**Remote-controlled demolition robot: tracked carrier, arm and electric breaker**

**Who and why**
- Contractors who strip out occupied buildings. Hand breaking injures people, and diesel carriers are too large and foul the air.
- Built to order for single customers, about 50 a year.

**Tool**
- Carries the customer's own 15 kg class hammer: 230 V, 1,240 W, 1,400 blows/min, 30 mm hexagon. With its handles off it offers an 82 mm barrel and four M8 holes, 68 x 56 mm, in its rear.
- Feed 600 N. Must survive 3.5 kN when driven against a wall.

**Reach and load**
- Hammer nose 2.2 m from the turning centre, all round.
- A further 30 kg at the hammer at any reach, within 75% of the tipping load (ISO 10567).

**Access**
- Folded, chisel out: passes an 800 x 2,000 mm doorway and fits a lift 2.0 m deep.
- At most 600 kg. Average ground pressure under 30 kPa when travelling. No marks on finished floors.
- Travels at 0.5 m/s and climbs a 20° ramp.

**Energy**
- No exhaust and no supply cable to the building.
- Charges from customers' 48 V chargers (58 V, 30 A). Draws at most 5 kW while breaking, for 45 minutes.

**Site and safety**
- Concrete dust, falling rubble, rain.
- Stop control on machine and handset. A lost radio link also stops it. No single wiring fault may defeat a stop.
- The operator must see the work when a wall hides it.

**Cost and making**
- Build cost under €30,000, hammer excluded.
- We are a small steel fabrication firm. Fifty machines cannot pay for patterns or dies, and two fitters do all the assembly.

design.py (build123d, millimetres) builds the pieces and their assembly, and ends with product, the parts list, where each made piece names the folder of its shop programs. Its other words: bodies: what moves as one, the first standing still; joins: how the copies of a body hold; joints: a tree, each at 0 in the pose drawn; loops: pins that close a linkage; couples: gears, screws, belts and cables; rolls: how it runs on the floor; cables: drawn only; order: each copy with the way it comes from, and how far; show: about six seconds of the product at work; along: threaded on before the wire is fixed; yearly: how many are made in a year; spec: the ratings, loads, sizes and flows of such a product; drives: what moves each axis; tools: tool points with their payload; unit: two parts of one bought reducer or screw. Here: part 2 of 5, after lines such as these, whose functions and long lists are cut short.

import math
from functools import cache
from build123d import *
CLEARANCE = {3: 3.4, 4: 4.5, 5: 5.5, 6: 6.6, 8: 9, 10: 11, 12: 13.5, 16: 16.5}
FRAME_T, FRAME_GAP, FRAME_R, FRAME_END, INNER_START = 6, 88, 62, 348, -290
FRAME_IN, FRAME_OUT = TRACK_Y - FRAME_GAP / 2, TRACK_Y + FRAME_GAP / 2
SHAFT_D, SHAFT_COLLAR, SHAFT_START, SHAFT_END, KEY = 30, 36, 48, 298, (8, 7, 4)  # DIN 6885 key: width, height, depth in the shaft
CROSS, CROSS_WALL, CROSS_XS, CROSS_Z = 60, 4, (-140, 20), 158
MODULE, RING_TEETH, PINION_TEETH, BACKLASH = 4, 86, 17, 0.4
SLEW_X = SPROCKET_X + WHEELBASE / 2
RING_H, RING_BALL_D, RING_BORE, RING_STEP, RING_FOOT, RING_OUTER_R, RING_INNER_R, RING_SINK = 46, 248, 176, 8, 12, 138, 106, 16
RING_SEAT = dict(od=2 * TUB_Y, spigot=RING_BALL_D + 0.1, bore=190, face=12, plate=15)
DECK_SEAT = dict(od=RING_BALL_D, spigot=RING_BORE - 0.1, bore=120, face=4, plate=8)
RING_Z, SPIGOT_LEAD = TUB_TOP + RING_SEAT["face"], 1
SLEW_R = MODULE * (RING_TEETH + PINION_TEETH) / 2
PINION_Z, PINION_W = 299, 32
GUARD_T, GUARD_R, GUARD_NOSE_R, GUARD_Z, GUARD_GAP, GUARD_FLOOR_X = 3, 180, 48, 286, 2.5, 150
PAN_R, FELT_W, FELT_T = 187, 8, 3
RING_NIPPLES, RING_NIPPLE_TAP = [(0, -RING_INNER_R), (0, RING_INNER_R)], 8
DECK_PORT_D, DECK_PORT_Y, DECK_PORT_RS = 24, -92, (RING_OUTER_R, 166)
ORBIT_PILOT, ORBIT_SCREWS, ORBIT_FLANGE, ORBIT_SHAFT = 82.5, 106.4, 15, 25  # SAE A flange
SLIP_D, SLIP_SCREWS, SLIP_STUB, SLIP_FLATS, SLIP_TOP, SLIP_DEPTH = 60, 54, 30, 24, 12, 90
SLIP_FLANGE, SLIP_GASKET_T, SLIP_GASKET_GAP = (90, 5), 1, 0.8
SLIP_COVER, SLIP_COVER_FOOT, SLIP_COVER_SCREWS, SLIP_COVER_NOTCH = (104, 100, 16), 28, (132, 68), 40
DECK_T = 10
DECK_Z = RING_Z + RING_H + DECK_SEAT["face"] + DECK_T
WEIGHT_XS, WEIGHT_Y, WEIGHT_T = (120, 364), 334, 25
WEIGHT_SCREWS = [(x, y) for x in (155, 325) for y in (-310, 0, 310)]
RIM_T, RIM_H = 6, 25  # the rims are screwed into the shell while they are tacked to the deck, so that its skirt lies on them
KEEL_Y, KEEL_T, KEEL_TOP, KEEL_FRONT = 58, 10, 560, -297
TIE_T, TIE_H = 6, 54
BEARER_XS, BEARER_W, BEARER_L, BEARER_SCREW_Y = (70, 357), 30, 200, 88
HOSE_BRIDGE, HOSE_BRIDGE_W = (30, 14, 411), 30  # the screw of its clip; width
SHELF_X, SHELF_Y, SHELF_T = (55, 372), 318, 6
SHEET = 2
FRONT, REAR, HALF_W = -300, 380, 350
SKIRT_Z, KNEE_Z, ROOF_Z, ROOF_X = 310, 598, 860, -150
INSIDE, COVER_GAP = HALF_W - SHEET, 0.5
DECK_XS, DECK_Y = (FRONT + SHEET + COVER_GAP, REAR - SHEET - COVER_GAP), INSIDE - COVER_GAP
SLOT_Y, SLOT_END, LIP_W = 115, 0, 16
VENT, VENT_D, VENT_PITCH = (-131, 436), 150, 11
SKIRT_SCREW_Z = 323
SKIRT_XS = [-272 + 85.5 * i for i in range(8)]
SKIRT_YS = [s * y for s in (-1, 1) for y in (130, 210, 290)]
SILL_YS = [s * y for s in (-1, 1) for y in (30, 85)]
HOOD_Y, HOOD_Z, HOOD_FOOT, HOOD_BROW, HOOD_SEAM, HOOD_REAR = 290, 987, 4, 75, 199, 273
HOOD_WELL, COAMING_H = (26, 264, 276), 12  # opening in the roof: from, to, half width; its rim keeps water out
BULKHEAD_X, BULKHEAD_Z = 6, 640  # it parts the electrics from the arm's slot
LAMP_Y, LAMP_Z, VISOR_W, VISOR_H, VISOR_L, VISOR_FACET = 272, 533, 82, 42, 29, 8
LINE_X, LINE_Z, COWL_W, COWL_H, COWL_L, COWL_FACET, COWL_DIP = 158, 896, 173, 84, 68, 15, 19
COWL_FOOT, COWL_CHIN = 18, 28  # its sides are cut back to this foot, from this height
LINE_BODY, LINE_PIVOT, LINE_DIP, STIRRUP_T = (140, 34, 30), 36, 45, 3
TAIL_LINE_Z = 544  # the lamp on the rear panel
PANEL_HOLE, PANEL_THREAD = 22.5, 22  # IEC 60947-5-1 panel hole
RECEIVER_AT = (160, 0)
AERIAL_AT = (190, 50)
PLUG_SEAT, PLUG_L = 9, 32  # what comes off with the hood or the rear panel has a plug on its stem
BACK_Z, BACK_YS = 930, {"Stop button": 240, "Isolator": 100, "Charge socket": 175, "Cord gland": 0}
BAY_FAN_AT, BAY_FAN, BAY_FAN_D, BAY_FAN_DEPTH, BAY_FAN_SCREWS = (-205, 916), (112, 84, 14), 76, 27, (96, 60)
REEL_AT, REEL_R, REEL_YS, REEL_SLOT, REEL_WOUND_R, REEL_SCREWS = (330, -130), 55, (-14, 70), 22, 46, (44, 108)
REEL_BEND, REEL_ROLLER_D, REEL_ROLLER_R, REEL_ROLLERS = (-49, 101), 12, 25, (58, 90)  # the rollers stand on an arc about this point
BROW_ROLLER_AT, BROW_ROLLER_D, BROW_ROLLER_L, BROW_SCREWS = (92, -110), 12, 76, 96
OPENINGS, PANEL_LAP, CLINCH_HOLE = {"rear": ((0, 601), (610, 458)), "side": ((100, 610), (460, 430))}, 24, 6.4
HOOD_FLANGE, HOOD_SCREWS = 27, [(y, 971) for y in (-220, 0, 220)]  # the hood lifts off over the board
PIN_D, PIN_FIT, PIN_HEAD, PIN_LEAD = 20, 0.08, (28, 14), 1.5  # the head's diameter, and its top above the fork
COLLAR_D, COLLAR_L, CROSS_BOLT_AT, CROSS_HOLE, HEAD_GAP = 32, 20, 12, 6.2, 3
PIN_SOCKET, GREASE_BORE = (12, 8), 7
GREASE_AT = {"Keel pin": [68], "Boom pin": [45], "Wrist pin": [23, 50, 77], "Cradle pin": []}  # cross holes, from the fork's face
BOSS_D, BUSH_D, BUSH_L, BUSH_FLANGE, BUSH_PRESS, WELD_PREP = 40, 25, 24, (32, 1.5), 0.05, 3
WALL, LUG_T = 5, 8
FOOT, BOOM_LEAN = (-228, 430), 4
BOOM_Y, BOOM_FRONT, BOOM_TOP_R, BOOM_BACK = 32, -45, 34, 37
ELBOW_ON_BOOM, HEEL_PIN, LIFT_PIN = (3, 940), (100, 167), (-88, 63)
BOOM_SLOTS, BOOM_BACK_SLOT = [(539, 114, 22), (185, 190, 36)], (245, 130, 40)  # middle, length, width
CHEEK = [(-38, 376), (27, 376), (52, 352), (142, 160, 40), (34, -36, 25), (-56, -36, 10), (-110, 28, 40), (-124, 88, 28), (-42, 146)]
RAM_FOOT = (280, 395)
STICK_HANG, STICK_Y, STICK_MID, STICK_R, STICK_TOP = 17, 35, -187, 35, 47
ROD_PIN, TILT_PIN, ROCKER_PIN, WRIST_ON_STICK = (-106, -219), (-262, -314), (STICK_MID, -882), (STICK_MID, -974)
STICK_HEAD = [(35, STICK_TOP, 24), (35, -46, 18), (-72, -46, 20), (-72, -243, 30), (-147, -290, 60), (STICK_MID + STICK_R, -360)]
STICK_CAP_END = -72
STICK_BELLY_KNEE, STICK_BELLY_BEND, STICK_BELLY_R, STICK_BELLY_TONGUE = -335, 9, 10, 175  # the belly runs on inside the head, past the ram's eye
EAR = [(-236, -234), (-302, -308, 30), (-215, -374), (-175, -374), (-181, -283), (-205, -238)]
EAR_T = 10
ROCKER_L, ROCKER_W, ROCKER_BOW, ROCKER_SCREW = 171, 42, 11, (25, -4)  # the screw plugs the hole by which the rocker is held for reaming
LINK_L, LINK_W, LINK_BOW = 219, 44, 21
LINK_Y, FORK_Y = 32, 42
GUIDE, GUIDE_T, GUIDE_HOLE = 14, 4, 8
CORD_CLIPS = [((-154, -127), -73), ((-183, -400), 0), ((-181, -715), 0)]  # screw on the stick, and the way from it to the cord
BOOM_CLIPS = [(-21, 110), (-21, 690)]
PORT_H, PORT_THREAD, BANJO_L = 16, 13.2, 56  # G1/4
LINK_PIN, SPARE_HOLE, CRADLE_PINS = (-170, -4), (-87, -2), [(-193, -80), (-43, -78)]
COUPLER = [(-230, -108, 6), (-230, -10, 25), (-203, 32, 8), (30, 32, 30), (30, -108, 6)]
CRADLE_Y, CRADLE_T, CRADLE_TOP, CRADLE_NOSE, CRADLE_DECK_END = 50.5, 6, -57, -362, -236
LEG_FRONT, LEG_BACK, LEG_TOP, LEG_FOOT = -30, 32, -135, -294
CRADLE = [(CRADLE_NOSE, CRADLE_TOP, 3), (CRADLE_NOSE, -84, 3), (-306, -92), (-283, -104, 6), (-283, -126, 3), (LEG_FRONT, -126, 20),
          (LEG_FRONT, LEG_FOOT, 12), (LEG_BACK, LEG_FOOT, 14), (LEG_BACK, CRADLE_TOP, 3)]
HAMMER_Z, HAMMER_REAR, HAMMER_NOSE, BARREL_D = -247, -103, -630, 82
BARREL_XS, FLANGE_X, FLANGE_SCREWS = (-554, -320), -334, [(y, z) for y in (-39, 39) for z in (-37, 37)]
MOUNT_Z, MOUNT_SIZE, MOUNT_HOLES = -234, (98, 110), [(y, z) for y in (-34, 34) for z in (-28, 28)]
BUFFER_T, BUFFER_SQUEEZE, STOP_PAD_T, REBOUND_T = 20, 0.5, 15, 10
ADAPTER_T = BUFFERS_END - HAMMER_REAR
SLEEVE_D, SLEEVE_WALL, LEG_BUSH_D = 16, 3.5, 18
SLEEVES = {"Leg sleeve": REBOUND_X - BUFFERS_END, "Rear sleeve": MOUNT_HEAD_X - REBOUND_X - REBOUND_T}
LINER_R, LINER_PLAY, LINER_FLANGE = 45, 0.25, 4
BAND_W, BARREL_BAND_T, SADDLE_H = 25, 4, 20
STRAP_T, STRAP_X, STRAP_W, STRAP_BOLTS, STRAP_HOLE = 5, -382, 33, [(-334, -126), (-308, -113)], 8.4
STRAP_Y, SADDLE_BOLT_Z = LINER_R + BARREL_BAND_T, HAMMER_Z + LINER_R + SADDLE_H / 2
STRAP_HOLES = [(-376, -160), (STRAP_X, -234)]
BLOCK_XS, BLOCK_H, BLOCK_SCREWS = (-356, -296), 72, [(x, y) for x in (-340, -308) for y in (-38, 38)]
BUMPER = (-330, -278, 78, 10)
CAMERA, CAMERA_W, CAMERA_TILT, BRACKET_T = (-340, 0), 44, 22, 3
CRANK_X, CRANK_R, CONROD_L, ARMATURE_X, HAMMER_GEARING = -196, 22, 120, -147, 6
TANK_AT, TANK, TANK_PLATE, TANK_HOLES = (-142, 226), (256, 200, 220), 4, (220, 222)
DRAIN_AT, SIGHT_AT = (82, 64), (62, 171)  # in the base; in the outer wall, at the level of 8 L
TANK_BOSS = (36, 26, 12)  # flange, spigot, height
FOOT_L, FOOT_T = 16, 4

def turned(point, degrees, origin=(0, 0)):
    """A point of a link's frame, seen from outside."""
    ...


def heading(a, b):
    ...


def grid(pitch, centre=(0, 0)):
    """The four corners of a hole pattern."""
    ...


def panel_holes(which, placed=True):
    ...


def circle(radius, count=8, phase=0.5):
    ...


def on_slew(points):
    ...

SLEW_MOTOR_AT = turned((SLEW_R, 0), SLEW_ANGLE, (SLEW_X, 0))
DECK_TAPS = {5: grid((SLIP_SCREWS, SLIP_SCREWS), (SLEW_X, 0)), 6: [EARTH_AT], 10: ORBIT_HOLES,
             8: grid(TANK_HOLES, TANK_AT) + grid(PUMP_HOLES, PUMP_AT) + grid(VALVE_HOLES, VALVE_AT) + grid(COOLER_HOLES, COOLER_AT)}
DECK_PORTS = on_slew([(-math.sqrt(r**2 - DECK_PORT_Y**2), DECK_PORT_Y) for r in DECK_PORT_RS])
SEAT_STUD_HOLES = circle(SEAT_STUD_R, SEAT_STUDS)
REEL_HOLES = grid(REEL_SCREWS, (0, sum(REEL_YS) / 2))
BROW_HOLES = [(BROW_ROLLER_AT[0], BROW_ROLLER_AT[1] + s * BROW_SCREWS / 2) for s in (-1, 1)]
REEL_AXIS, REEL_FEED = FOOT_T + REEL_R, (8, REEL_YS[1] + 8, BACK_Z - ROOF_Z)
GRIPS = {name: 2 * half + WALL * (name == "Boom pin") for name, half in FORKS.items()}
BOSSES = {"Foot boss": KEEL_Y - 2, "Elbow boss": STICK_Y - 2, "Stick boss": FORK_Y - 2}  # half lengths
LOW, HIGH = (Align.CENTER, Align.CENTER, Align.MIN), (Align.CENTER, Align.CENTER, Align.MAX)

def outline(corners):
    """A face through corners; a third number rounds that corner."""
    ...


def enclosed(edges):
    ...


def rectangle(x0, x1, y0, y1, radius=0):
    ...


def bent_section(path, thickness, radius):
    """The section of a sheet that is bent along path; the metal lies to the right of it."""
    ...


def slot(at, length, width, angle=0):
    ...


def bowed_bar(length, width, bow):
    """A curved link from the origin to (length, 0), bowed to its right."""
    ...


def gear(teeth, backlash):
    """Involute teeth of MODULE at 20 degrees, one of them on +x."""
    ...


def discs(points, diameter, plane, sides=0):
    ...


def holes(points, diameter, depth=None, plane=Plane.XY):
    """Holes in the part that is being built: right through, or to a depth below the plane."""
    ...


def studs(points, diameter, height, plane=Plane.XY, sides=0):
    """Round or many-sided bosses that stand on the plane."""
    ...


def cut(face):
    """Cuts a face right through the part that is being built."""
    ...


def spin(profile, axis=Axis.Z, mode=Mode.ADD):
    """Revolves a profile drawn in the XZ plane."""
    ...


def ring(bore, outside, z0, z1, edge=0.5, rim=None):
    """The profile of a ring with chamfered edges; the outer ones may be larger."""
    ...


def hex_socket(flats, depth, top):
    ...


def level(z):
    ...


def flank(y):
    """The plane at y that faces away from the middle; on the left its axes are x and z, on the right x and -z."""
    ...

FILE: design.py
def make_cross_tube():
    half, inner = CROSS / 2, CROSS / 2 - CROSS_WALL
    with BuildPart() as tube:
        extrude(rectangle(-half, half, -half, half, 2 * CROSS_WALL), FRAME_IN - FRAME_T, both=True)
        cut(rectangle(-inner, inner, -inner, inner, CROSS_WALL))
    return tube.part


# ---- Slew
def seat(od, spigot, bore, face, plate):
    spin([(bore / 2, 0), (od / 2, 0), (od / 2, face), (spigot / 2, face), (spigot / 2, plate - SPIGOT_LEAD), (spigot / 2 - SPIGOT_LEAD, plate), (bore / 2, plate)])


def make_ring_seat():
    with BuildPart() as part:
        seat(**RING_SEAT)
        holes(circle(RING_OUTER_R), 12)
        holes(SEAT_STUD_HOLES, CLEARANCE[6])
    return part.part


def make_deck_seat():
    with BuildPart() as part:
        seat(**DECK_SEAT)
        holes(circle(RING_INNER_R), CLEARANCE[12])
        holes(RING_NIPPLES, CLEARANCE[10])
        holes(grid(SLIP_COVER_SCREWS), 8)
    return part.part


def make_gear_pan():
    with BuildPart() as pan:
        studs([(0, 0)], 2 * PAN_R, GUARD_T)
        holes([(0, 0)], RING_SEAT["od"] + 0.4)
    return pan.part


def make_guard_seal():
    with BuildPart() as seal:
        studs([(0, 0)], 2 * PAN_R, FELT_T)
        holes([(0, 0)], 2 * (PAN_R - FELT_W))
    return seal.part


def teardrop(grow=0):
    """The outline round the ring and the pinion, which lies on +x."""
    large, small = GUARD_R + grow, GUARD_NOSE_R + grow
    angle = math.degrees(math.acos((large - small) / SLEW_R))
    right, left = ((turned((large, 0), a), turned((small, 0), a, (SLEW_R, 0))) for a in (-angle, angle))
    return enclosed([Edge.make_three_point_arc(left[0], (-large, 0), right[0]), Edge.make_line(*right),
                     Edge.make_three_point_arc(right[1], (SLEW_R + small, 0), left[1]), Edge.make_line(left[1], left[0])])


GUARD_H = DECK_Z - DECK_T - GUARD_Z


def make_gear_guard():
    """Two of these make the guard's wall."""
    with BuildPart() as guard:
        extrude(teardrop(GUARD_T), GUARD_H / 2, both=True)
        cut(teardrop())
        cut(rectangle(-2 * SLEW_R, 2 * SLEW_R, -SLEW_R, 0))
    return guard.part


def make_guard_floor():
    with BuildPart() as floor:
        extrude(teardrop(), GUARD_T)
        holes([(0, 0)], 2 * GUARD_R)
        cut(rectangle(-SLEW_R, GUARD_FLOOR_X, -SLEW_R, SLEW_R))
    return floor.part


RACE = (RING_H / 2 - 8, RING_H / 2 + 8)


def make_slew_ring_outer():
    race, (low, high) = RING_BALL_D / 2 + 0.1, RACE
    with BuildPart() as outer:
        studs([(0, 0)], RING_SEAT["od"], RING_FOOT)
        extrude(level(RING_FOOT) * gear(RING_TEETH, BACKLASH), RING_H - RING_STEP - RING_FOOT)
        spin([(0, 0), (race, 0), (race, low), (race + 3, low), (race + 3, high), (race, high), (race, RING_H), (0, RING_H)], mode=Mode.SUBTRACT)
        holes(circle(RING_OUTER_R), CLEARANCE[12])
        holes(circle(RING_OUTER_R), 20, RING_SINK, level(RING_H - RING_STEP))
    return outer.part


def make_slew_ring_inner():
    race, low, high = RING_BALL_D / 2, RACE[0] + 0.1, RACE[1] - 0.1
    with BuildPart() as inner:
        spin([(RING_BORE / 2, RING_STEP), (race, RING_STEP), (race, low), (race + 3, low), (race + 3, high), (race, high), (race, RING_H), (RING_BORE / 2, RING_H)])
        holes(circle(RING_INNER_R), 12, 28, level(RING_H))
        holes(RING_NIPPLES, 8, RING_NIPPLE_TAP, level(RING_H))
        holes(RING_NIPPLES, 4, RING_H / 2 + 2, level(RING_H))
        for s in (-1, 1):  # on to the raceway
            holes([(0, -s * RING_H / 2)], 3, race + 3 - RING_INNER_R, flank(s * (race + 3)))
    return inner.part


def make_slew_pinion():
    with BuildPart() as pinion:
        extrude(gear(PINION_TEETH, BACKLASH), PINION_W)
        spin([(0, 0), (ORBIT_SHAFT / 2 + 0.5, 0), (ORBIT_SHAFT / 2, 0.5), (ORBIT_SHAFT / 2, PINION_W - 0.5), (ORBIT_SHAFT / 2 + 0.5, PINION_W), (0, PINION_W)], mode=Mode.SUBTRACT)
        cut(rectangle(0, ORBIT_SHAFT / 2 + 3.3, -KEY[0] / 2, KEY[0] / 2))
    return pinion.part


def make_slew_motor():
    with BuildPart() as motor:
        extrude(outline([(0, -76, 14), (56, 0, 44), (0, 76, 14), (-56, 0, 44)]), ORBIT_FLANGE)
        extrude(slot((0, 0), ORBIT_SCREWS + 26, 28, 90), ORBIT_FLANGE)
        studs([(0, 0)], ORBIT_PILOT - 0.1, 6, level(-6))
        extrude(level(ORBIT_FLANGE) * rectangle(-38, 44, -38, 38, 12), 66)
        studs([(0, 0)], 86, 55, level(ORBIT_FLANGE + 66))
        studs([(-18, 45), (18, 45)], 22, 10, Plane.YZ.offset(44))
        studs([(0, 108)], 14, 14, Plane.YZ.offset(40), sides=6)  # the brake's release port
        spin([(0, -6), (16.1, -6), (16.1, 20), (24.1, 20), (24.1, 40.2), (0, 40.2)], mode=Mode.SUBTRACT)
        holes([(0, s * ORBIT_SCREWS / 2) for s in (-1, 1)], CLEARANCE[10])
    return motor.part


def make_slew_motor_shaft():
    end, shoulder = PINION_Z + 0.5 - DECK_Z, PINION_Z + PINION_W - DECK_Z
    with BuildPart() as shaft:
        spin([(4, end), (ORBIT_SHAFT / 2 - 0.01, end), (ORBIT_SHAFT / 2 - 0.01, shoulder), (16, shoulder), (16, 20.1), (24, 20.1), (24, 40.1), (0, 40.1), (0, end + 20), (4, end + 20)])
        extrude(Plane.YZ.offset(ORBIT_SHAFT / 2 - KEY[2]) * slot((0, shoulder - PINION_W / 2), 28, KEY[0], 90), KEY[1], mode=Mode.SUBTRACT)
    return shaft.part


def make_slip_ring():
    with BuildPart() as stator:
        studs([(0, 0)], SLIP_D, 60 + SLIP_TOP, level(-60))
        studs([(0, 0)], *SLIP_FLANGE)
        extrude(rectangle(0, 45, -18, 18, 2), SLIP_TOP)
        spin([(0, -60), (SLIP_STUB / 2 + 0.1, -60), (SLIP_STUB / 2 + 0.1, -50.1), (20.1, -50.1), (20.1, 5.1), (0, 5.1)], mode=Mode.SUBTRACT)
        holes(grid((SLIP_SCREWS, SLIP_SCREWS)), CLEARANCE[5])
    return stator.part


def make_slip_ring_rotor():
    with BuildPart() as rotor:
        spin([(0, -SLIP_DEPTH), (SLIP_STUB / 2, -SLIP_DEPTH), (SLIP_STUB / 2, -50), (20, -50), (20, 5), (0, 5)])
        with Locations(*[(0, s * (SLIP_FLATS / 2 + 5), -SLIP_DEPTH) for s in (-1, 1)]):
            Box(SLIP_STUB, 10, 24, align=LOW, mode=Mode.SUBTRACT)
    return rotor.part


def make_slip_ring_gasket():
    with BuildPart() as gasket:
        studs([(0, 0)], SLIP_FLANGE[0], SLIP_GASKET_T)
        holes([(0, 0)], SLIP_D + 1)
        holes(grid((SLIP_SCREWS, SLIP_SCREWS)), CLEARANCE[5])
    return gasket.part


def make_slip_ring_cover():
    """A hat section; the leads leave by a notch at the rear."""
    x, y, top = SLIP_COVER[0] / 2, SLIP_COVER[1] / 2, SLIP_COVER[2]
    end = x + SLIP_COVER_FOOT
    with BuildPart() as cover:
        extrude(Plane.XZ * bent_section([(-end, SHEET), (-x, SHEET), (-x, top), (x, top), (x, SHEET), (end, SHEET)], SHEET, SHEET), y, both=True)
        cut(rectangle(x - 4 * SHEET, end + 10, -SLIP_COVER_NOTCH / 2, SLIP_COVER_NOTCH / 2, 2))
        holes(grid(SLIP_COVER_SCREWS), CLEARANCE[8])
    return cover.part


def make_deck():
    with BuildPart() as deck:
        extrude(rectangle(*DECK_XS, -DECK_Y, DECK_Y), DECK_T)
        holes([(SLEW_X, 0)], SLIP_D + 1)
        holes([SLEW_MOTOR_AT], ORBIT_PILOT + 0.2)
        holes(on_slew(circle(RING_INNER_R)) + WEIGHT_SCREWS, CLEARANCE[12])
        holes(on_slew(RING_NIPPLES), CLEARANCE[10])
        holes(on_slew(grid(SLIP_COVER_SCREWS)), CLEARANCE[8])
        holes(DECK_PORTS, DECK_PORT_D)
        holes([turned(DRAIN_AT, 0, TANK_AT)], TANK_BOSS[0] + 10)
        for size, points in DECK_TAPS.items():
            holes(points, size)
    return deck.part


def make_counterweight():
    with BuildPart() as weight:
        extrude(rectangle(*WEIGHT_XS, -WEIGHT_Y, WEIGHT_Y, 12), WEIGHT_T)
        holes(WEIGHT_SCREWS, 12)
    return weight.part


def make_side_rim():
    with BuildPart() as rim:
        extrude(rectangle(*DECK_XS, SKIRT_Z, SKIRT_Z + RIM_H), RIM_T)
        holes([(x, SKIRT_SCREW_Z) for x in SKIRT_XS], 5)
    return rim.part


def make_end_rim():
    with BuildPart() as rim:
        extrude(rectangle(RIM_T - INSIDE, INSIDE - RIM_T, SKIRT_Z, SKIRT_Z + RIM_H), RIM_T)
        holes([(y, SKIRT_SCREW_Z) for y in SKIRT_YS + SILL_YS], 5)
    return rim.part


def make_keel():
    nose = DECK_Z + TIE_H
    with BuildPart() as keel:
        extrude(outline([(KEEL_FRONT, DECK_Z), (SHELF_X[1], DECK_Z), (SHELF_X[1], KEEL_TOP), (SHELF_X[0] - 8, KEEL_TOP), (-40, FOOT[1] + 10, 30),
                         (-170, FOOT[1] + 10, 30), (FOOT[0], FOOT[1] + 48, 34), (KEEL_FRONT, nose + 6, 8)]), KEEL_T)
        holes([FOOT, RAM_FOOT], PIN_D)
        cut(rectangle(70, 235, 400, 525, 30))
        cut(rectangle(265, 345, 455, 525, 25))
    return keel.part


def make_keel_tie():
    with BuildPart() as tie:
        extrude(rectangle(-KEEL_Y, KEEL_Y, 0, TIE_H), TIE_T)
        for s in (-1, 1):  # ways for the boom's cheeks
            cut(Pos(s * (BOOM_Y + LUG_T / 2), 0) * rectangle(-6, 6, 8, TIE_H + 10, 2))
    return tie.part


def make_shelf_bearer():
    with BuildPart() as bearer:
        extrude(rectangle(-BEARER_W / 2, BEARER_W / 2, -BEARER_L / 2, BEARER_L / 2, 3), KEEL_T)
        holes([(0, s * BEARER_SCREW_Y) for s in (-1, 1)], 6)
    return bearer.part


def make_hose_bridge():
    with BuildPart() as bridge:
        extrude(rectangle(-HOSE_BRIDGE_W / 2, HOSE_BRIDGE_W / 2, -KEEL_Y, KEEL_Y), TIE_T)
        holes([(0, HOSE_BRIDGE[1])], 5)
    return bridge.part


def make_ram_lug():
    """Two of these carry the keel pin close beside the boom ram's eye."""
    x, z = RAM_FOOT
    with BuildPart() as lug:
        extrude(outline([(x - 70, DECK_Z), (x + 70, DECK_Z), (x + 22, z + 30, 28), (x - 22, z + 30, 28)]), KEEL_T)
        holes([RAM_FOOT], PIN_D)
    return lug.part


# ---- Shell
FACE = [(FRONT, SKIRT_Z), (FRONT, KNEE_Z), (ROOF_X, ROOF_Z), (REAR, ROOF_Z)]


def make_skin():
    with BuildPart() as skin:
        extrude(Plane.XZ * bent_section(FACE, SHEET, SHEET), INSIDE, both=True)
        cut(rectangle(FRONT - 10, SLOT_END, -SLOT_Y, SLOT_Y, 3))
        cut(rectangle(HOOD_WELL[0], HOOD_WELL[1], -HOOD_WELL[2], HOOD_WELL[2], 12))
        holes([(y, SKIRT_SCREW_Z) for y in SKIRT_YS], CLEARANCE[5], plane=Plane.YZ)
        holes([(s * LAMP_Y, LAMP_Z) for s in (-1, 1)], PANEL_HOLE, plane=Plane.YZ)
        holes([turned(at, 0, REEL_AT) for at in REEL_HOLES], CLINCH_HOLE)
    return skin.part


def side_wall():
    extrude(outline([FACE[0], (REAR, SKIRT_Z), FACE[3], (*FACE[2], 2 * SHEET), (*FACE[1], 2 * SHEET)]), SHEET)
    holes([(x, SKIRT_SCREW_Z) for x in SKIRT_XS], CLEARANCE[5])


def make_left_wall():
    with BuildPart() as wall:
        side_wall()
        holes([VENT], VENT_D)
    return wall.part


def opening(which):
    at, (width, height) = OPENINGS[which]
    cut(Pos(*at) * rectangle(-width / 2, width / 2, -height / 2, height / 2, 20))
    holes(panel_holes(which), CLINCH_HOLE)


def make_right_wall():
    with BuildPart() as wall:
        side_wall()
        opening("side")
    return wall.part


def make_rear_wall():
    with BuildPart() as wall:
        extrude(rectangle(-INSIDE, INSIDE, SKIRT_Z, ROOF_Z - SHEET), SHEET)
        opening("rear")
        holes([(y, SKIRT_SCREW_Z) for y in SKIRT_YS], CLEARANCE[5])
    return wall.part


def service_panel(which, columns, banks):
    """Each bank of slots has its middle and its number of rows."""
    width, height = (size / 2 + PANEL_LAP for size in OPENINGS[which][1])
    with BuildSketch() as face:
        add(rectangle(-width, width, -height, height, 12))
        for at, rows in banks:
            with Locations(at), GridLocations(120, 16, columns, rows):
                SlotOverall(100, 6, mode=Mode.SUBTRACT)
    extrude(face.sketch, SHEET)
    holes(panel_holes(which, placed=False), CLEARANCE[5])


def make_service_panel():
    with BuildPart() as panel:
        service_panel("rear", 4, [((0, -165), 8)])
        holes([(0, TAIL_LINE_Z - OPENINGS["rear"][0][1])], PANEL_HOLE)
    return panel.part


def make_side_panel():
    """Its window shows the tank's sight glass, and its upper slots let the electrics' air out."""
    x, z = OPENINGS["side"][0]
    with BuildPart() as panel:
        service_panel("side", 3, [((-50, -130), 8), ((-50, 180), 4)])
        holes([(x - TANK_AT[0] - SIGHT_AT[0], DECK_Z + TANK_PLATE + SIGHT_AT[1] - z)], 32)
    return panel.part


def make_vent_grille():
    with BuildPart() as grille:
        with BuildSketch():
            Circle(VENT_D / 2 + 13)
            for z in ((i - 6.5) * VENT_PITCH for i in range(14)):
                with Locations((0, z)):
                    SlotOverall(2 * math.sqrt((VENT_D / 2 + 2) ** 2 - z**2), 5, mode=Mode.SUBTRACT)
        extrude(amount=SHEET)
    return grille.part


def make_slot_lip():
    with BuildPart() as lip:
        extrude(rectangle(FRONT + SHEET, FRONT + SHEET + LIP_W, DECK_Z + 2, KNEE_Z - 2), SHEET)
    return lip.part


def make_slot_sill():
    """It closes the skirt under the arm, once the shell is down."""
    with BuildPart() as sill:
        extrude(rectangle(COVER_GAP - SLOT_Y, SLOT_Y - COVER_GAP, SKIRT_Z, DECK_Z), SHEET)
        holes([(y, SKIRT_SCREW_Z) for y in SILL_YS], CLEARANCE[5])
    return sill.part


def make_bulkhead():
    with BuildPart() as bulkhead:
        extrude(outline([(-INSIDE, BULKHEAD_Z), (INSIDE, BULKHEAD_Z), (INSIDE, ROOF_Z - SHEET), (-INSIDE, ROOF_Z - SHEET)]), SHEET)
    return bulkhead.part


def corner_wall(length, width, height):
    """Two of these stand round a rectangle."""
    x, y = length / 2, width / 2
    extrude(bent_section([(-x, SHEET - y), (-x, y), (x, y)], SHEET, SHEET), height)


def make_coaming():
    with BuildPart() as coaming:
        corner_wall(HOOD_WELL[1] - HOOD_WELL[0] + 2 * SHEET, 2 * (HOOD_WELL[2] + SHEET), COAMING_H)
    return coaming.part


HOOD_SLOPE = heading((HOOD_FOOT, ROOF_Z), (HOOD_BROW, HOOD_Z))
HOOD_PATH = [turned((SHEET / math.tan(math.radians(HOOD_SLOPE)), 0), HOOD_SLOPE, (HOOD_FOOT, ROOF_Z)), (HOOD_BROW, HOOD_Z),
             (HOOD_REAR - SHEET, HOOD_Z), (HOOD_REAR - SHEET, HOOD_Z - HOOD_FLANGE)]


def make_hood():
    inside = HOOD_Y - SHEET - COVER_GAP
    with BuildPart() as hood:
        extrude(Plane.XZ * bent_section(HOOD_PATH, SHEET, SHEET), inside, both=True)
        for s in (-1, 1):
            cut(Pos(HOOD_REAR, s * HOOD_Y) * rectangle(-9, 9, -2 * SHEET, 2 * SHEET))
        extrude(discs(HOOD_SCREWS, CLINCH_HOLE, Plane.YZ.offset(HOOD_REAR)), -4 * SHEET, dir=(1, 0, 0), mode=Mode.SUBTRACT)
        holes([RECEIVER_AT, AERIAL_AT], PANEL_HOLE)
        holes(BROW_HOLES, CLINCH_HOLE)
    return hood.part


def make_hood_cheek():
    with BuildPart() as cheek:
        extrude(outline([(HOOD_FOOT, ROOF_Z), (HOOD_SEAM, ROOF_Z), (HOOD_SEAM, HOOD_Z), (HOOD_BROW, HOOD_Z, 2 * SHEET)]), SHEET)
        holes([(LINE_X, LINE_Z)], PANEL_HOLE)
    return cheek.part


def make_hood_back():
    path = [(HOOD_SEAM, HOOD_Y), (HOOD_REAR, HOOD_Y), (HOOD_REAR, -HOOD_Y), (HOOD_SEAM, -HOOD_Y)]
    with BuildPart() as back:
        extrude(level(ROOF_Z) * bent_section(path, SHEET, SHEET), HOOD_Z - ROOF_Z)
        holes([(y, BACK_Z) for y in BACK_YS.values()], PANEL_HOLE, plane=Plane.YZ)
        holes(HOOD_SCREWS, CLEARANCE[5], plane=Plane.YZ)
        holes([BAY_FAN_AT], BAY_FAN_D + 1, plane=Plane.YZ)
        holes(grid(BAY_FAN_SCREWS, BAY_FAN_AT), CLINCH_HOLE, plane=Plane.YZ)
    return back.part


def make_lamp_cowl():
    """Its foot is at y = 0 and its back against the wall at z = 0; it slopes down toward its mouth."""
    x, facet, bend = COWL_W / 2, COWL_FACET, 2 * SHEET
    section = outline([(-x, -2 * COWL_H), (-x, -facet, bend), (facet - x, 0, bend), (x - facet, 0, bend), (x, -facet, bend), (x, -2 * COWL_H)])
    mouth = Plane.XY.rotated((COWL_DIP, 0, 0)).offset(COWL_L).location
    chin = COWL_L / math.cos(math.radians(COWL_DIP)) - (COWL_H - COWL_CHIN) * math.tan(math.radians(COWL_DIP))
    with BuildPart() as form:
        extrude(Pos(0, COWL_H, 0) * mouth * section, -2 * COWL_L)
        extrude(level(SHEET * math.sin(math.radians(COWL_DIP))) * rectangle(-COWL_W, COWL_W, 0, 2 * COWL_H), 2 * COWL_L, mode=Mode.INTERSECT)
    skin = [face for face in form.faces() if face.normal_at().Y > -0.01 and face.normal_at().Z > -0.01]
    with BuildPart() as cowl:
        add(Solid.thicken(Shell(skin), -SHEET))
        cut(Plane.YZ * outline([(-COWL_CHIN, 2 * COWL_FOOT - chin), (2 * COWL_CHIN, 2 * chin - COWL_FOOT), (-COWL_CHIN, 2 * COWL_L)]))
    return cowl.part


def make_lamp_visor():
    x, y, facet = VISOR_W / 2, VISOR_H / 2, VISOR_FACET
    with BuildPart() as visor:
        extrude(bent_section([(-x, -y), (-x, y - facet), (facet - x, y), (x - facet, y), (x, y - facet), (x, -y)], SHEET, SHEET), VISOR_L)
        cut(Plane.YZ * outline([(-y, 8), (y - facet - 10, VISOR_L), (-y, VISOR_L)]))
    return visor.part


def panel_stem(length=16):
    """The threaded stem of a panel fitting, from z = 0 down."""
    studs([(0, 0)], PANEL_THREAD, length, level(-length))


def make_front_lamp():
    with BuildPart() as lamp:
        extrude(rectangle(-37, 37, -17, 17, 6), 22)
        fillet(lamp.edges().group_by(Axis.Z)[-1], 4)
        panel_stem(9)
    return lamp.part


def make_lamp_stirrup():
    """It comes with the lamp, whose leads run through its stem."""
    inside = LINE_BODY[0] / 2
    with BuildPart() as stirrup:
        extrude(Plane.YZ * outline([(-14, 0), (14, 0), (9, LINE_PIVOT + 9, 8), (-9, LINE_PIVOT + 9, 8)]), inside + STIRRUP_T, both=True)
        cut(Plane.XZ * rectangle(-inside, inside, STIRRUP_T, 2 * LINE_PIVOT, STIRRUP_T))
        holes([(0, LINE_PIVOT)], CLEARANCE[5], plane=Plane.YZ)
        panel_stem()
    return stirrup.part


def make_line_lamp():
    """It tilts about x and shines along z."""
    x, y, z = (size / 2 for size in LINE_BODY)
    with BuildPart() as lamp:
        extrude(Plane.YZ * rectangle(-y, y, -z, z, 5), x, both=True)
        for s in (-1, 1):
            holes([(0, 0)], 5, 10, Plane((s * x, 0, 0), z_dir=(s, 0, 0)))
    return lamp.part


def make_line_lamp_lens():
    face = LINE_BODY[2] / 2
    with BuildPart() as lens:
        extrude(level(face) * rectangle(-68, 68, -11, 11, 4), 3)
        with Locations((0, 0, face + 3)), GridLocations(22, 1, 6, 1):
            Cone(8, 5, 4, align=LOW)
    return lens.part


def make_panel_plug():
    """Its coupling nut, whose mouth is at z = 0, screws on a fitting's stem."""
    with BuildPart() as plug:
        spin([(0, -PLUG_L), (7, -PLUG_L), (10, 8 - PLUG_L), (10, -12), (13.5, -12, 1), (13.5, 0, 1), (0, 0)])
        holes([(0, 0)], PANEL_THREAD, 7)
    return plug.part


def make_bay_fan():
    """Louvred frame and filter mat outside the wall, the fan inside."""
    width, height, thick = BAY_FAN
    with BuildPart() as fan:
        extrude(rectangle(-width / 2, width / 2, -height / 2, height / 2, 5), FOOT_T)
        extrude(rectangle(-height / 2, height / 2, -height / 2, height / 2, 5), thick)
        studs([(0, 0)], BAY_FAN_D, -BAY_FAN_DEPTH)
        holes([(0, 0)], BAY_FAN_D - 4, BAY_FAN_DEPTH + FOOT_T, level(FOOT_T))
        for y in (10 * i for i in range(-3, 4)):
            extrude(Plane.YZ * outline([(y - 1, FOOT_T), (y + 6, FOOT_T), (y + 1, thick), (y - 6, thick)]), 36, both=True, mode=Mode.SUBTRACT)
        studs([(0, 0)], 30, 22, level(-BAY_FAN_DEPTH))
        with Locations((0, 0, -BAY_FAN_DEPTH)):
            Box(BAY_FAN_D - 2, 4, 3, align=LOW)
            Box(4, BAY_FAN_D - 2, 3, align=LOW)
        with Locations((0, 0, -14)), PolarLocations(24, 7):
            Box(20, 12, 1.5, rotation=(35, 0, 0))
        holes(grid(BAY_FAN_SCREWS), CLEARANCE[5])
    return fan.part


def make_cord_reel():
    """The cord leaves the drum by a slot at y = 0 and runs over the rollers toward -x; the feed comes in at the far end."""
    (near, far), (x, z) = REEL_YS, REEL_BEND
    across = lambda y: Plane.XZ.offset(-y)
    with BuildPart() as reel:
        studs([(0, REEL_AXIS)], 2 * REEL_R, near - far, across(near))
        chamfer(reel.edges().sort_by(Axis.Y)[-1], 6)
        extrude(Pos(0, (near + far) / 2) * rectangle(-32, 32, -REEL_SCREWS[1] / 2 - 8, REEL_SCREWS[1] / 2 + 8, 6), FOOT_T)
        extrude(rectangle(-20, 20, near, far - 6), 14)
        extrude(Plane.XZ * outline([(x - 7, z - 20), (x - 7, z + 38, 8), (x + 24, z + 38, 12), (20, REEL_AXIS + 30), (0, REEL_AXIS)]), near, both=True)
        extrude(Plane.XZ * outline([(x - 8, z + 12), (-28, z - 2), (30, z - 8), (40, z + 40), (x - 8, z + 40)]), REEL_SLOT / 2, both=True, mode=Mode.SUBTRACT)
        studs([turned((REEL_ROLLER_R, 0), angle, REEL_BEND) for angle in REEL_ROLLERS], REEL_ROLLER_D, REEL_SLOT, across(REEL_SLOT / 2))
        studs([REEL_FEED[::2]], 20, far - REEL_FEED[1], across(far))
        holes(REEL_HOLES, CLEARANCE[5])
    return reel.part


def make_brow_roller():
    """It lies along y between two cheeks, which keep the cord on it."""
    half, axis = BROW_ROLLER_L / 2, BROW_ROLLER_D / 2 + 1
    with BuildPart() as roller:
        studs([(0, axis)], BROW_ROLLER_D, BROW_ROLLER_L, Plane.XZ.offset(-half))
        with Locations(*[(0, s * (half + 1.5), 0) for s in (-1, 1)]):
            Box(14, 5, 2 * axis + 4, align=LOW)
        with Locations(*[(0, s * (half + 7.5), 0) for s in (-1, 1)]):
            Box(14, 17, FOOT_T, align=LOW)
        holes([(0, s * BROW_SCREWS / 2) for s in (-1, 1)], CLEARANCE[5])
    return roller.part


def make_receiver():
    with BuildPart() as receiver:
        extrude(rectangle(-48, 42, -22, 22, 5), 12)
        extrude(level(12) * rectangle(-27, 42, -22, 22, 5), 22)
        extrude(level(34) * rectangle(-12, 20, -12, 12, 5), 5)
        studs([(-43, 0)], 9, 28, level(12))
        panel_stem()
    return receiver.part


def make_video_aerial():
    with BuildPart() as aerial:
        spin([(0, 0), (20, 0), (19, 15, 6), (0, 15)])
        panel_stem()
    return aerial.part


def make_stop_button():
    with BuildPart() as button:
        spin([(0, 0), (15, 0), (15, 10), (9, 10), (9, 18), (20, 18), (20, 30, 9), (0, 30)])
        panel_stem(40)
    return button.part


def make_isolator():
    with BuildPart() as isolator:
        studs([(0, 0)], 56, 22)
        extrude(level(22) * slot((0, 0), 58, 12), 16)
        panel_stem(40)
    return isolator.part


def make_charge_socket():
    with BuildPart() as socket:
        spin([(0, 0), (20, 0), (20, 5), (17, 5), (17, 18), (19, 18), (19, 26, 3), (0, 26)])
        extrude(level(5) * rectangle(-8, 8, 14, 25, 2), 19)
        extrude(level(22) * rectangle(-6, 6, -26, -14, 3), 3)
        panel_stem(24)
    return socket.part


def make_cord_gland():
    with BuildPart() as gland:
        studs([(0, 0)], 27, 6, sides=6)
        spin([(0, 6), (12, 6), (12, 26, 6), (0, 26)])
        panel_stem()
        holes([(0, 0)], 11)
    return gland.part


# ---- Arm
def make_boom_side():
    u, v = ELBOW_ON_BOOM
    with BuildPart() as side:
        extrude(outline([(BOOM_FRONT, 0), (BOOM_FRONT, -38, 34), (BOOM_BACK, -38, 34), (BOOM_BACK, v), (u - BOOM_TOP_R, v)]), WALL)
        studs([ELBOW_ON_BOOM], 2 * BOOM_TOP_R, WALL)
        holes([(0, 0), ELBOW_ON_BOOM], BOSS_D + 0.4)
    return side.part


def boom_strip(slots):
    extrude(rectangle(WALL - BOOM_Y, BOOM_Y - WALL, 0, ELBOW_ON_BOOM[1]), WALL)
    for middle, length, width in slots:
        cut(slot((0, middle), length, width, 90))


def make_boom_front():
    with BuildPart() as front:
        boom_strip(BOOM_SLOTS)
    return front.part


def make_boom_back():
    with BuildPart() as back:
        boom_strip([BOOM_BACK_SLOT])
        holes(BOOM_CLIPS, 5)
    return back.part


def make_boom_cheek():
    with BuildPart() as cheek:
        extrude(outline(CHEEK), LUG_T)
        holes([(0, 0)], BOSS_D + 0.4)
        holes([HEEL_PIN, LIFT_PIN], PIN_D)
    return cheek.part


def boss(name):
    with BuildPart() as part:
        spin(ring(BUSH_D, BOSS_D, -BOSSES[name], BOSSES[name], rim=WELD_PREP))
    return part.part


def make_foot_boss():
    return boss("Foot boss")


def make_elbow_boss():
    return boss("Elbow boss")


def make_stick_boss():
    return boss("Stick boss")

def bush_profile(length):
    r, bore, (flange, thick) = (BUSH_D + BUSH_PRESS) / 2, PIN_D / 2, BUSH_FLANGE
    return [(bore + 0.3, -length), (r - 0.4, -length), (r, 1 - length), (r, 0), (flange / 2, 0), (flange / 2, thick), (bore + 0.5, thick), (bore, thick - 0.5), (bore, 0.3 - length)]


def make_bush():
    with BuildPart() as bush:
        spin(bush_profile(BUSH_L))
    return bush.part


def make_link_bush():
    with BuildPart() as bush:
        spin(bush_profile(2 * LUG_T))
    return bush.part


def make_stick_side():
    tip, outer, inner = WRIST_ON_STICK[1] - STICK_R, STICK_MID - STICK_R, STICK_MID + STICK_R
    with BuildPart() as side:
        extrude(outline([(outer, STICK_TOP, 2), *STICK_HEAD, (inner, tip, STICK_R), (outer, tip, STICK_R)]), WALL)
        holes([ROCKER_PIN, WRIST_ON_STICK], BOSS_D + 0.4)
        holes([(0, 0), ROD_PIN], PIN_D)
        holes([at for at, _ in CORD_CLIPS], 5)
    return side.part


def make_stick_back():
    outer = STICK_MID - STICK_R
    with BuildPart() as back:
        extrude(Plane.XZ * bent_section([(outer, WRIST_ON_STICK[1]), (outer, STICK_TOP), (STICK_CAP_END, STICK_TOP)], WALL, 5), STICK_Y, both=True)
    return back.part


def make_stick_belly():
    inner = STICK_MID + STICK_R - WALL
    knee = (inner, STICK_BELLY_KNEE)
    path = [(inner, WRIST_ON_STICK[1]), knee, turned((0, STICK_BELLY_TONGUE), -STICK_BELLY_BEND, knee)]
    with BuildPart() as belly:
        extrude(Plane.XZ * bent_section(path, WALL, STICK_BELLY_R), STICK_Y, both=True)
    return belly.part


def make_stick_ear():
    with BuildPart() as ear:
        extrude(outline(EAR), EAR_T)
        holes([TILT_PIN], PIN_D)
    return ear.part


def make_cable_guide():
    with BuildPart() as guide:
        extrude(outline([(-GUIDE / 2, 0), (GUIDE / 2, 0), (GUIDE / 2, GUIDE, GUIDE / 2), (-GUIDE / 2, GUIDE, GUIDE / 2)]), GUIDE_T)
        holes([(0, GUIDE / 2)], GUIDE_HOLE)
    return guide.part


def grommet(hole):
    """For a wall of GUIDE_T; it grips a lead that is 4 thinner than the hole."""
    r, flange, bore = hole / 2 + 0.1, hole / 2 + 1.5, hole / 2 - 1.9
    with BuildPart() as part:
        spin([(bore, -1.5), (flange, -1.5, 0.7), (flange, 0), (r, 0), (r, GUIDE_T + 1.5, 1), (bore, GUIDE_T + 1.5)])
    return part.part


def make_rocker():
    with BuildPart() as rocker:
        extrude(bowed_bar(ROCKER_L, ROCKER_W, ROCKER_BOW), LUG_T)
        holes([(0, 0), (ROCKER_L, 0)], PIN_D)
        holes([ROCKER_SCREW], 6)
    return rocker.part


def make_link_plate():
    with BuildPart() as link:
        extrude(bowed_bar(LINK_L, LINK_W, LINK_BOW), LUG_T)
        studs([(LINK_L, 0)], BOSS_D + 18, LUG_T)
        holes([(0, 0)], BUSH_D)
        holes([(LINK_L, 0)], BOSS_D + 0.4)
    return link.part


def make_link_doubler():
    with BuildPart() as doubler:
        studs([(0, 0)], BOSS_D, LUG_T)
        holes([(0, 0)], BUSH_D)
    return doubler.part


def make_link_web():
    with BuildPart() as web:
        extrude(rectangle(-20, 20, -LINK_Y, LINK_Y), LUG_T)
    return web.part


def make_pin_doubler():
    with BuildPart() as doubler:
        studs([(0, 0)], COLLAR_D, WALL)
        holes([(0, 0)], PIN_D)
    return doubler.part


def make_pin_collar():
    with BuildPart() as collar:
        studs([(0, 0)], COLLAR_D, COLLAR_L)
        holes([(0, 0)], PIN_D)
        holes([(0, CROSS_BOLT_AT)], CROSS_HOLE, plane=Plane.YZ)
    return collar.part


def pin_profile(grip):
    head, height, r, tip = PIN_HEAD[0] / 2, PIN_HEAD[1], (PIN_D - PIN_FIT) / 2, -grip - COLLAR_L
    return [(0, tip), (r - PIN_LEAD, tip), (r, tip + PIN_LEAD), (r, HEAD_GAP), (head, HEAD_GAP), (head, height - PIN_LEAD), (head - PIN_LEAD, height), (0, height)]


def pin(name):
    """A headed pin; z = 0 is the fork's face. A key in its socket turns it until the bolt's hole lines up; grease goes from the socket's floor to the bushes."""
    top, (flats, depth), grease = PIN_HEAD[1], PIN_SOCKET, GREASE_AT[name]
    with BuildPart() as part:
        spin(pin_profile(GRIPS[name]))
        hex_socket(flats, depth, top)
        holes([(0, 0)], flats, depth + 2, level(top))
        holes([(0, -GRIPS[name] - CROSS_BOLT_AT)], CROSS_HOLE, plane=Plane.YZ)
        if grease:
            holes([(0, 0)], 8, depth + 12, level(top))
            holes([(0, 0)], GREASE_BORE, top + grease[-1] + 1, level(top))
            holes([(0, -at) for at in grease], 3, plane=Plane.YZ)
    return part.part


def make_keel_pin():
    return pin("Keel pin")


def make_boom_pin():
    return pin("Boom pin")


def make_wrist_pin():
    return pin("Wrist pin")


def make_cradle_pin():
    return pin("Cradle pin")


def ram_eye(width):
    with BuildPart() as eye:
        studs([(0, 0)], 36, width, Plane.XZ.offset(-width / 2))
    add(eye.part)


RAM_CAP, RAM_GLAND = 48, 30
RAM_NUT, RAM_PISTON = 17, 22  # the nut meets the cap and keeps the piston clear of the cap's port


def ram_barrel(ram):
    """A welded hydraulic cylinder: its base eye at the origin, its axis along z."""
    r, end = ram["od"] / 2, ram["end"]
    with BuildPart() as barrel:
        spin([(0, 10), (15, 10), (15, 34), (r + 1, 34, 4), (r + 1, 42), (r, 44), (r, end - RAM_GLAND), (r + 2.5, end - RAM_GLAND), (r + 2.5, end, 2), (0, end)])
        ram_eye(ram["eyes"][0])
        for along, way, _ in ram["ports"]:
            face = Plane((way * (r + PORT_H), 0, along), z_dir=(way, 0, 0))
            studs([(0, 0)], 22, -PORT_H - 4, face)
            holes([(0, 0)], PORT_THREAD, 13, face)
            holes([(0, 0)], 5, PORT_H + 8, face)
        holes([(0, 0)], ram["bore"], end - RAM_GLAND - RAM_CAP, level(end - RAM_GLAND))
        holes([(0, 0)], ram["rod"] + 0.1, RAM_GLAND, level(end))
        holes([(0, 0)], PIN_D + 0.05, plane=Plane.XZ)
    return barrel.part


def ram_rod(ram):
    """Nut, piston, stop tube, rod and eye: the eye at the origin, the piston toward -z."""
    r, piston, bottom = ram["rod"] / 2, ram["bore"] / 2 - 0.05, RAM_CAP - ram["closed"]
    stop, neck = ram["end"] - RAM_GLAND - ram["stroke"] - ram["closed"], ram["end"] + 38 - ram["closed"]
    crown, skirt = bottom + RAM_NUT, bottom + RAM_NUT + RAM_PISTON
    with BuildPart() as rod:
        spin([(0, bottom), (r + 4, bottom), (r + 4, crown), (piston, crown), (piston, skirt), (r + 4, skirt), (r + 4, stop), (r, stop), (r, neck - 8), (r + 3.5, neck - 4),
              (r + 3.5, neck + 12), (r + 2, neck + 12), (r + 2, -10), (0, -10)])
        ram_eye(ram["eyes"][1])
        holes([(0, 0)], PIN_D + 0.05, plane=Plane.XZ)
    return rod.part


def make_banjo():
    """Banjo bolt and hose end; the hose leaves along x."""
    with BuildPart() as banjo:
        spin([(0, -11), (PORT_THREAD / 2, -11), (PORT_THREAD / 2, 0), (11.5, 0, 3), (11.5, 16, 3), (0, 16)])
        studs([(0, 0)], 19, 9, level(16), sides=6)
        studs([(0, 8)], 10, 22, Plane.YZ)
        studs([(0, 8)], 15, BANJO_L - 22, Plane.YZ.offset(22))
    return banjo.part


# ---- Tool
def make_coupler_plate():
    with BuildPart() as plate:
        extrude(outline(COUPLER), LUG_T)
        holes([(0, 0), LINK_PIN, SPARE_HOLE, *CRADLE_PINS], PIN_D)
    return plate.part


def make_coupler_tie():
    with BuildPart() as tie:
        extrude(rectangle(-222, -24, -FORK_Y, FORK_Y), CRADLE_T)
    return tie.part


def make_cradle_side():
    with BuildPart() as side:
        extrude(outline(CRADLE), CRADLE_T)
        holes(CRADLE_PINS, PIN_D)
    return side.part


def make_cradle_deck():
    with BuildPart() as deck:
        extrude(rectangle(CRADLE_NOSE, CRADLE_DECK_END, -CRADLE_Y, CRADLE_Y), CRADLE_T)
        holes(BLOCK_SCREWS, CLEARANCE[6])
    return deck.part


def make_cradle_nose():
    with BuildPart() as nose:
        extrude(rectangle(-CRADLE_Y, CRADLE_Y, -83, CRADLE_TOP - CRADLE_T), WALL)
    return nose.part


def mount_holes(diameter):
    holes([(y, MOUNT_Z + z) for y, z in MOUNT_HOLES], diameter)


def make_cradle_leg_plate():
    with BuildPart() as plate:
        extrude(rectangle(-CRADLE_Y, CRADLE_Y, LEG_FOOT + 10, LEG_TOP - 12), CRADLE_T)
        mount_holes(LEG_BUSH_D)
    return plate.part


def sleeve(name):
    with BuildPart() as part:
        studs([(0, 0)], SLEEVE_D, SLEEVES[name])
        holes([(0, 0)], SLEEVE_D - 2 * SLEEVE_WALL)
    return part.part


def make_leg_sleeve():
    return sleeve("Leg sleeve")


def make_rear_sleeve():
    return sleeve("Rear sleeve")


def mount_block(thickness, radius, hole):
    width, height = MOUNT_SIZE[0] / 2, MOUNT_SIZE[1] / 2
    with BuildPart() as block:
        extrude(rectangle(-width, width, MOUNT_Z - height, MOUNT_Z + height, radius), thickness)
        mount_holes(hole)
    return block.part


def make_buffer():
    return mount_block(BUFFER_T, 8, SLEEVE_D + 0.4)


def make_stop_pad():
    return mount_block(STOP_PAD_T, 8, SLEEVE_D + 2)


def make_rebound_plate():
    return mount_block(REBOUND_T, 8, CLEARANCE[8])


def make_hammer_adapter():
    return mount_block(ADAPTER_T, 0, CLEARANCE[8])


def make_nose_block():
    top = CRADLE_TOP - CRADLE_T
    with BuildPart() as block:
        extrude(level(top) * rectangle(*BLOCK_XS, -STRAP_Y, STRAP_Y), -BLOCK_H)
        holes(BLOCK_SCREWS, 6, 16, level(top))
        for s in (-1, 1):
            holes([(x, -s * z) for x, z in STRAP_BOLTS], 8, 18, flank(s * STRAP_Y))
    return block.part


def make_bumper():
    with BuildPart() as bumper:
        extrude(rectangle(BUMPER[0], BUMPER[1], -BUMPER[2] / 2, BUMPER[2] / 2, 6), BUMPER[3])
    return bumper.part


def make_barrel_liner():
    """Two of these lie round the barrel, between the band and the saddle."""
    section = lambda r: outline([(0, -r), (r, -r, r), (r, r), (0, r)])
    waist = BAND_W / 2 + LINER_PLAY
    with BuildPart() as liner:
        extrude(Plane.YZ * section(LINER_R), waist, both=True)
        for s in (-1, 1):
            extrude(Plane.YZ.offset(s * waist) * section(STRAP_Y - 0.5), LINER_FLANGE, dir=(s, 0, 0))
        holes([(0, 0)], BARREL_D + 2 * LINER_PLAY, plane=Plane.YZ)
    return liner.part


def make_barrel_band():
    low, top = HAMMER_Z - STRAP_Y, SADDLE_BOLT_Z + 14
    section = bent_section([(STRAP_Y, top), (STRAP_Y, low), (-STRAP_Y, low), (-STRAP_Y, top)], BARREL_BAND_T, LINER_R)
    with BuildPart() as band:
        extrude(Plane.YZ.offset(STRAP_X) * section, BAND_W / 2, both=True)
        holes([(STRAP_X, SADDLE_BOLT_Z)], CLEARANCE[8], plane=Plane.XZ)
    return band.part


def make_barrel_strap():
    front, back, low = STRAP_X - STRAP_W / 2, STRAP_X + STRAP_W / 2, HAMMER_Z - 24
    with BuildPart() as strap:
        extrude(outline([(front, low, 4), (back, low, 4), (back, -163, 12), (-289, -121, 13), (-301, -95, 13), (front, -142, 34)]), STRAP_T)
        holes([*STRAP_BOLTS, (STRAP_X, SADDLE_BOLT_Z)], STRAP_HOLE)
        holes(STRAP_HOLES, 6)
    return strap.part


def make_saddle():
    with BuildPart() as saddle:
        Box(BAND_W, 2 * LINER_R, SADDLE_H)
        for s in (-1, 1):
            holes([(0, 0)], 8, 14, flank(s * LINER_R))
    return saddle.part


def make_camera_bracket():
    """Its foot lies on z = 0 toward +y; the upright bears on the camera."""
    y, top = CAMERA_W / 2, CAMERA[1] - CRADLE_TOP
    with BuildPart() as bracket:
        extrude(Plane.YZ * bent_section([(y + 25, 0), (y, 0), (y, top + 8)], BRACKET_T, BRACKET_T), 9, both=True)
        holes([(0, BLOCK_SCREWS[1][1])], CLEARANCE[6])
        holes([(0, top)], CLEARANCE[5], plane=Plane.XZ)
    return bracket.part


def make_camera():
    with BuildPart() as camera:
        extrude(Plane.XZ * rectangle(-13, 13, -8, 48, 3), CAMERA_W / 2, both=True)
        for s in (-1, 1):
            holes([(0, 0)], 5, 9, flank(s * CAMERA_W / 2))
    return camera.part


def make_camera_lens():
    with BuildPart() as lens:
        spin([(0, 0), (19, 0), (19, 14), (22, 14), (22, 34, 2), (17, 34), (15, 30), (0, 30)])
    return lens.part


# The hammer's parts lie along x about its axis.
def make_hammer_holder():
    nose, flange = HAMMER_NOSE, BARREL_XS[0]
    with BuildPart() as holder:
        spin([(nose, 0), (nose, 33, 3), (nose + 22, 37, 6), (nose + 36, 25, 3), (nose + 52, 25, 3), (nose + 58, 31), (flange - 11, 31), (flange - 11, 51, 2), (flange, 51), (flange, 0)], Axis.X)
        studs(circle(41, 6), 14, -10, Plane.YZ.offset(flange - 11))
        studs([(nose + 16, 16)], 24, 76, Plane.XZ.offset(-38))
        with BuildSketch(Plane.YZ.offset(nose)):
            RegularPolygon(15.1, 6, major_radius=False)  # 30 mm hexagon chisel socket
        extrude(amount=flange - nose, mode=Mode.SUBTRACT)
    return holder.part


def make_hammer_barrel():
    front, back, r = *BARREL_XS, BARREL_D / 2
    with BuildPart() as barrel:
        spin([(front, 0), (front, 51, 2), (front + 32, 51, 40), (front + 76, r, 60), (-360, r), (FLANGE_X, 52), (FLANGE_X, 0)], Axis.X)
        extrude(Plane.YZ.offset(FLANGE_X) * rectangle(-52, 52, -48, 50, 12), back - FLANGE_X)
        holes(FLANGE_SCREWS, 16, 26, Plane.YZ.offset(FLANGE_X))
        for angle in range(0, 360, 90):
            extrude(Rot(angle, 0, 0) * (level(36) * rectangle(-494, -416, -14, 14, 8)), 12, mode=Mode.SUBTRACT)
            extrude(Rot(angle, 0, 0) * (level(35) * slot((-452, 3), 60, 5)), 4.5)
        for s in (-1, 1):
            studs([(-532, 0)], 10, 3, flank(s * 49))
            studs([(-432, s * 7)], 9, 3, flank(s * 35))
        holes([(0, 0)], 44.2, back - front - 50, Plane.YZ.offset(back))
        holes([(0, 0)], 24.2, plane=Plane.YZ)
    return barrel.part


def make_hammer_screw():
    """The head of a screw in the barrel's flange."""
    with BuildPart() as head:
        spin([(0, 0), (7.5, 0), (7.5, 12, 1), (0, 12)])
        hex_socket(8, 6, 12)
    return head.part


def hammer_section(x, half, low, high, radius):
    return Plane.YZ.offset(x) * rectangle(-half, half, low, high, radius)


@cache
def make_hammer_housing():
    front = BARREL_XS[1]
    with BuildPart() as housing:
        loft([hammer_section(front, 53, -48, 52, 12), hammer_section(-284, 56, -52, 62, 14), hammer_section(-215, 57, -60, 64, 14), hammer_section(HAMMER_REAR, 57, -66, 60, 10)], ruled=True)
        loft([hammer_section(front + 2, 30, 30, 54, 10), hammer_section(-296, 42, 30, 80, 12), hammer_section(-268, 46, 30, 86, 12), hammer_section(-176, 46, 30, 86, 12)], ruled=True)
        holes([(x, y) for x in (-272, -190) for y in (-32, 32)], 11, 8, level(86))
        for s in (-1, 1):
            extrude(flank(s * 58) * slot((-148, -s * 46), 70, 7), -5, mode=Mode.SUBTRACT)
            extrude(flank(s * 60) * rectangle(-278, -200, -s * 2 - 16, -s * 2 + 16, 4), -5.5, mode=Mode.SUBTRACT)
            for z, middle, length in ((-24, -212, 150), (26, -215, 130)):
                extrude(flank(s * 54) * slot((middle, -s * z), length, 4), 4.5)
        extrude(level(-40) * rectangle(-290, -126, -48, 48, 20), 70, mode=Mode.SUBTRACT)
        holes([(0, 0)], 44.2, 40, Plane.YZ.offset(front + 40))
        holes([(CRANK_X, 0)], 20.1, 14, level(-40))
        holes([(ARMATURE_X, 0)], 14.1, 40, level(-40))
        holes([(ARMATURE_X, 0)], 56, 4, level(-63.9))
        holes([(y, MOUNT_Z - HAMMER_Z + z) for y, z in MOUNT_HOLES], 8, 20, Plane.YZ.offset(HAMMER_REAR))
    return housing.part


def make_hammer_cover():
    """The black cover over the gears."""
    with BuildPart() as cover:
        extrude(hammer_section(-176, 47, 48, 87, 12), HAMMER_REAR + 176)
        for s in (-1, 1):
            extrude(flank(s * 48) * slot((-136, -s * 72), 40, 7), -5, mode=Mode.SUBTRACT)
        add(make_hammer_housing(), mode=Mode.SUBTRACT)
    return cover.part
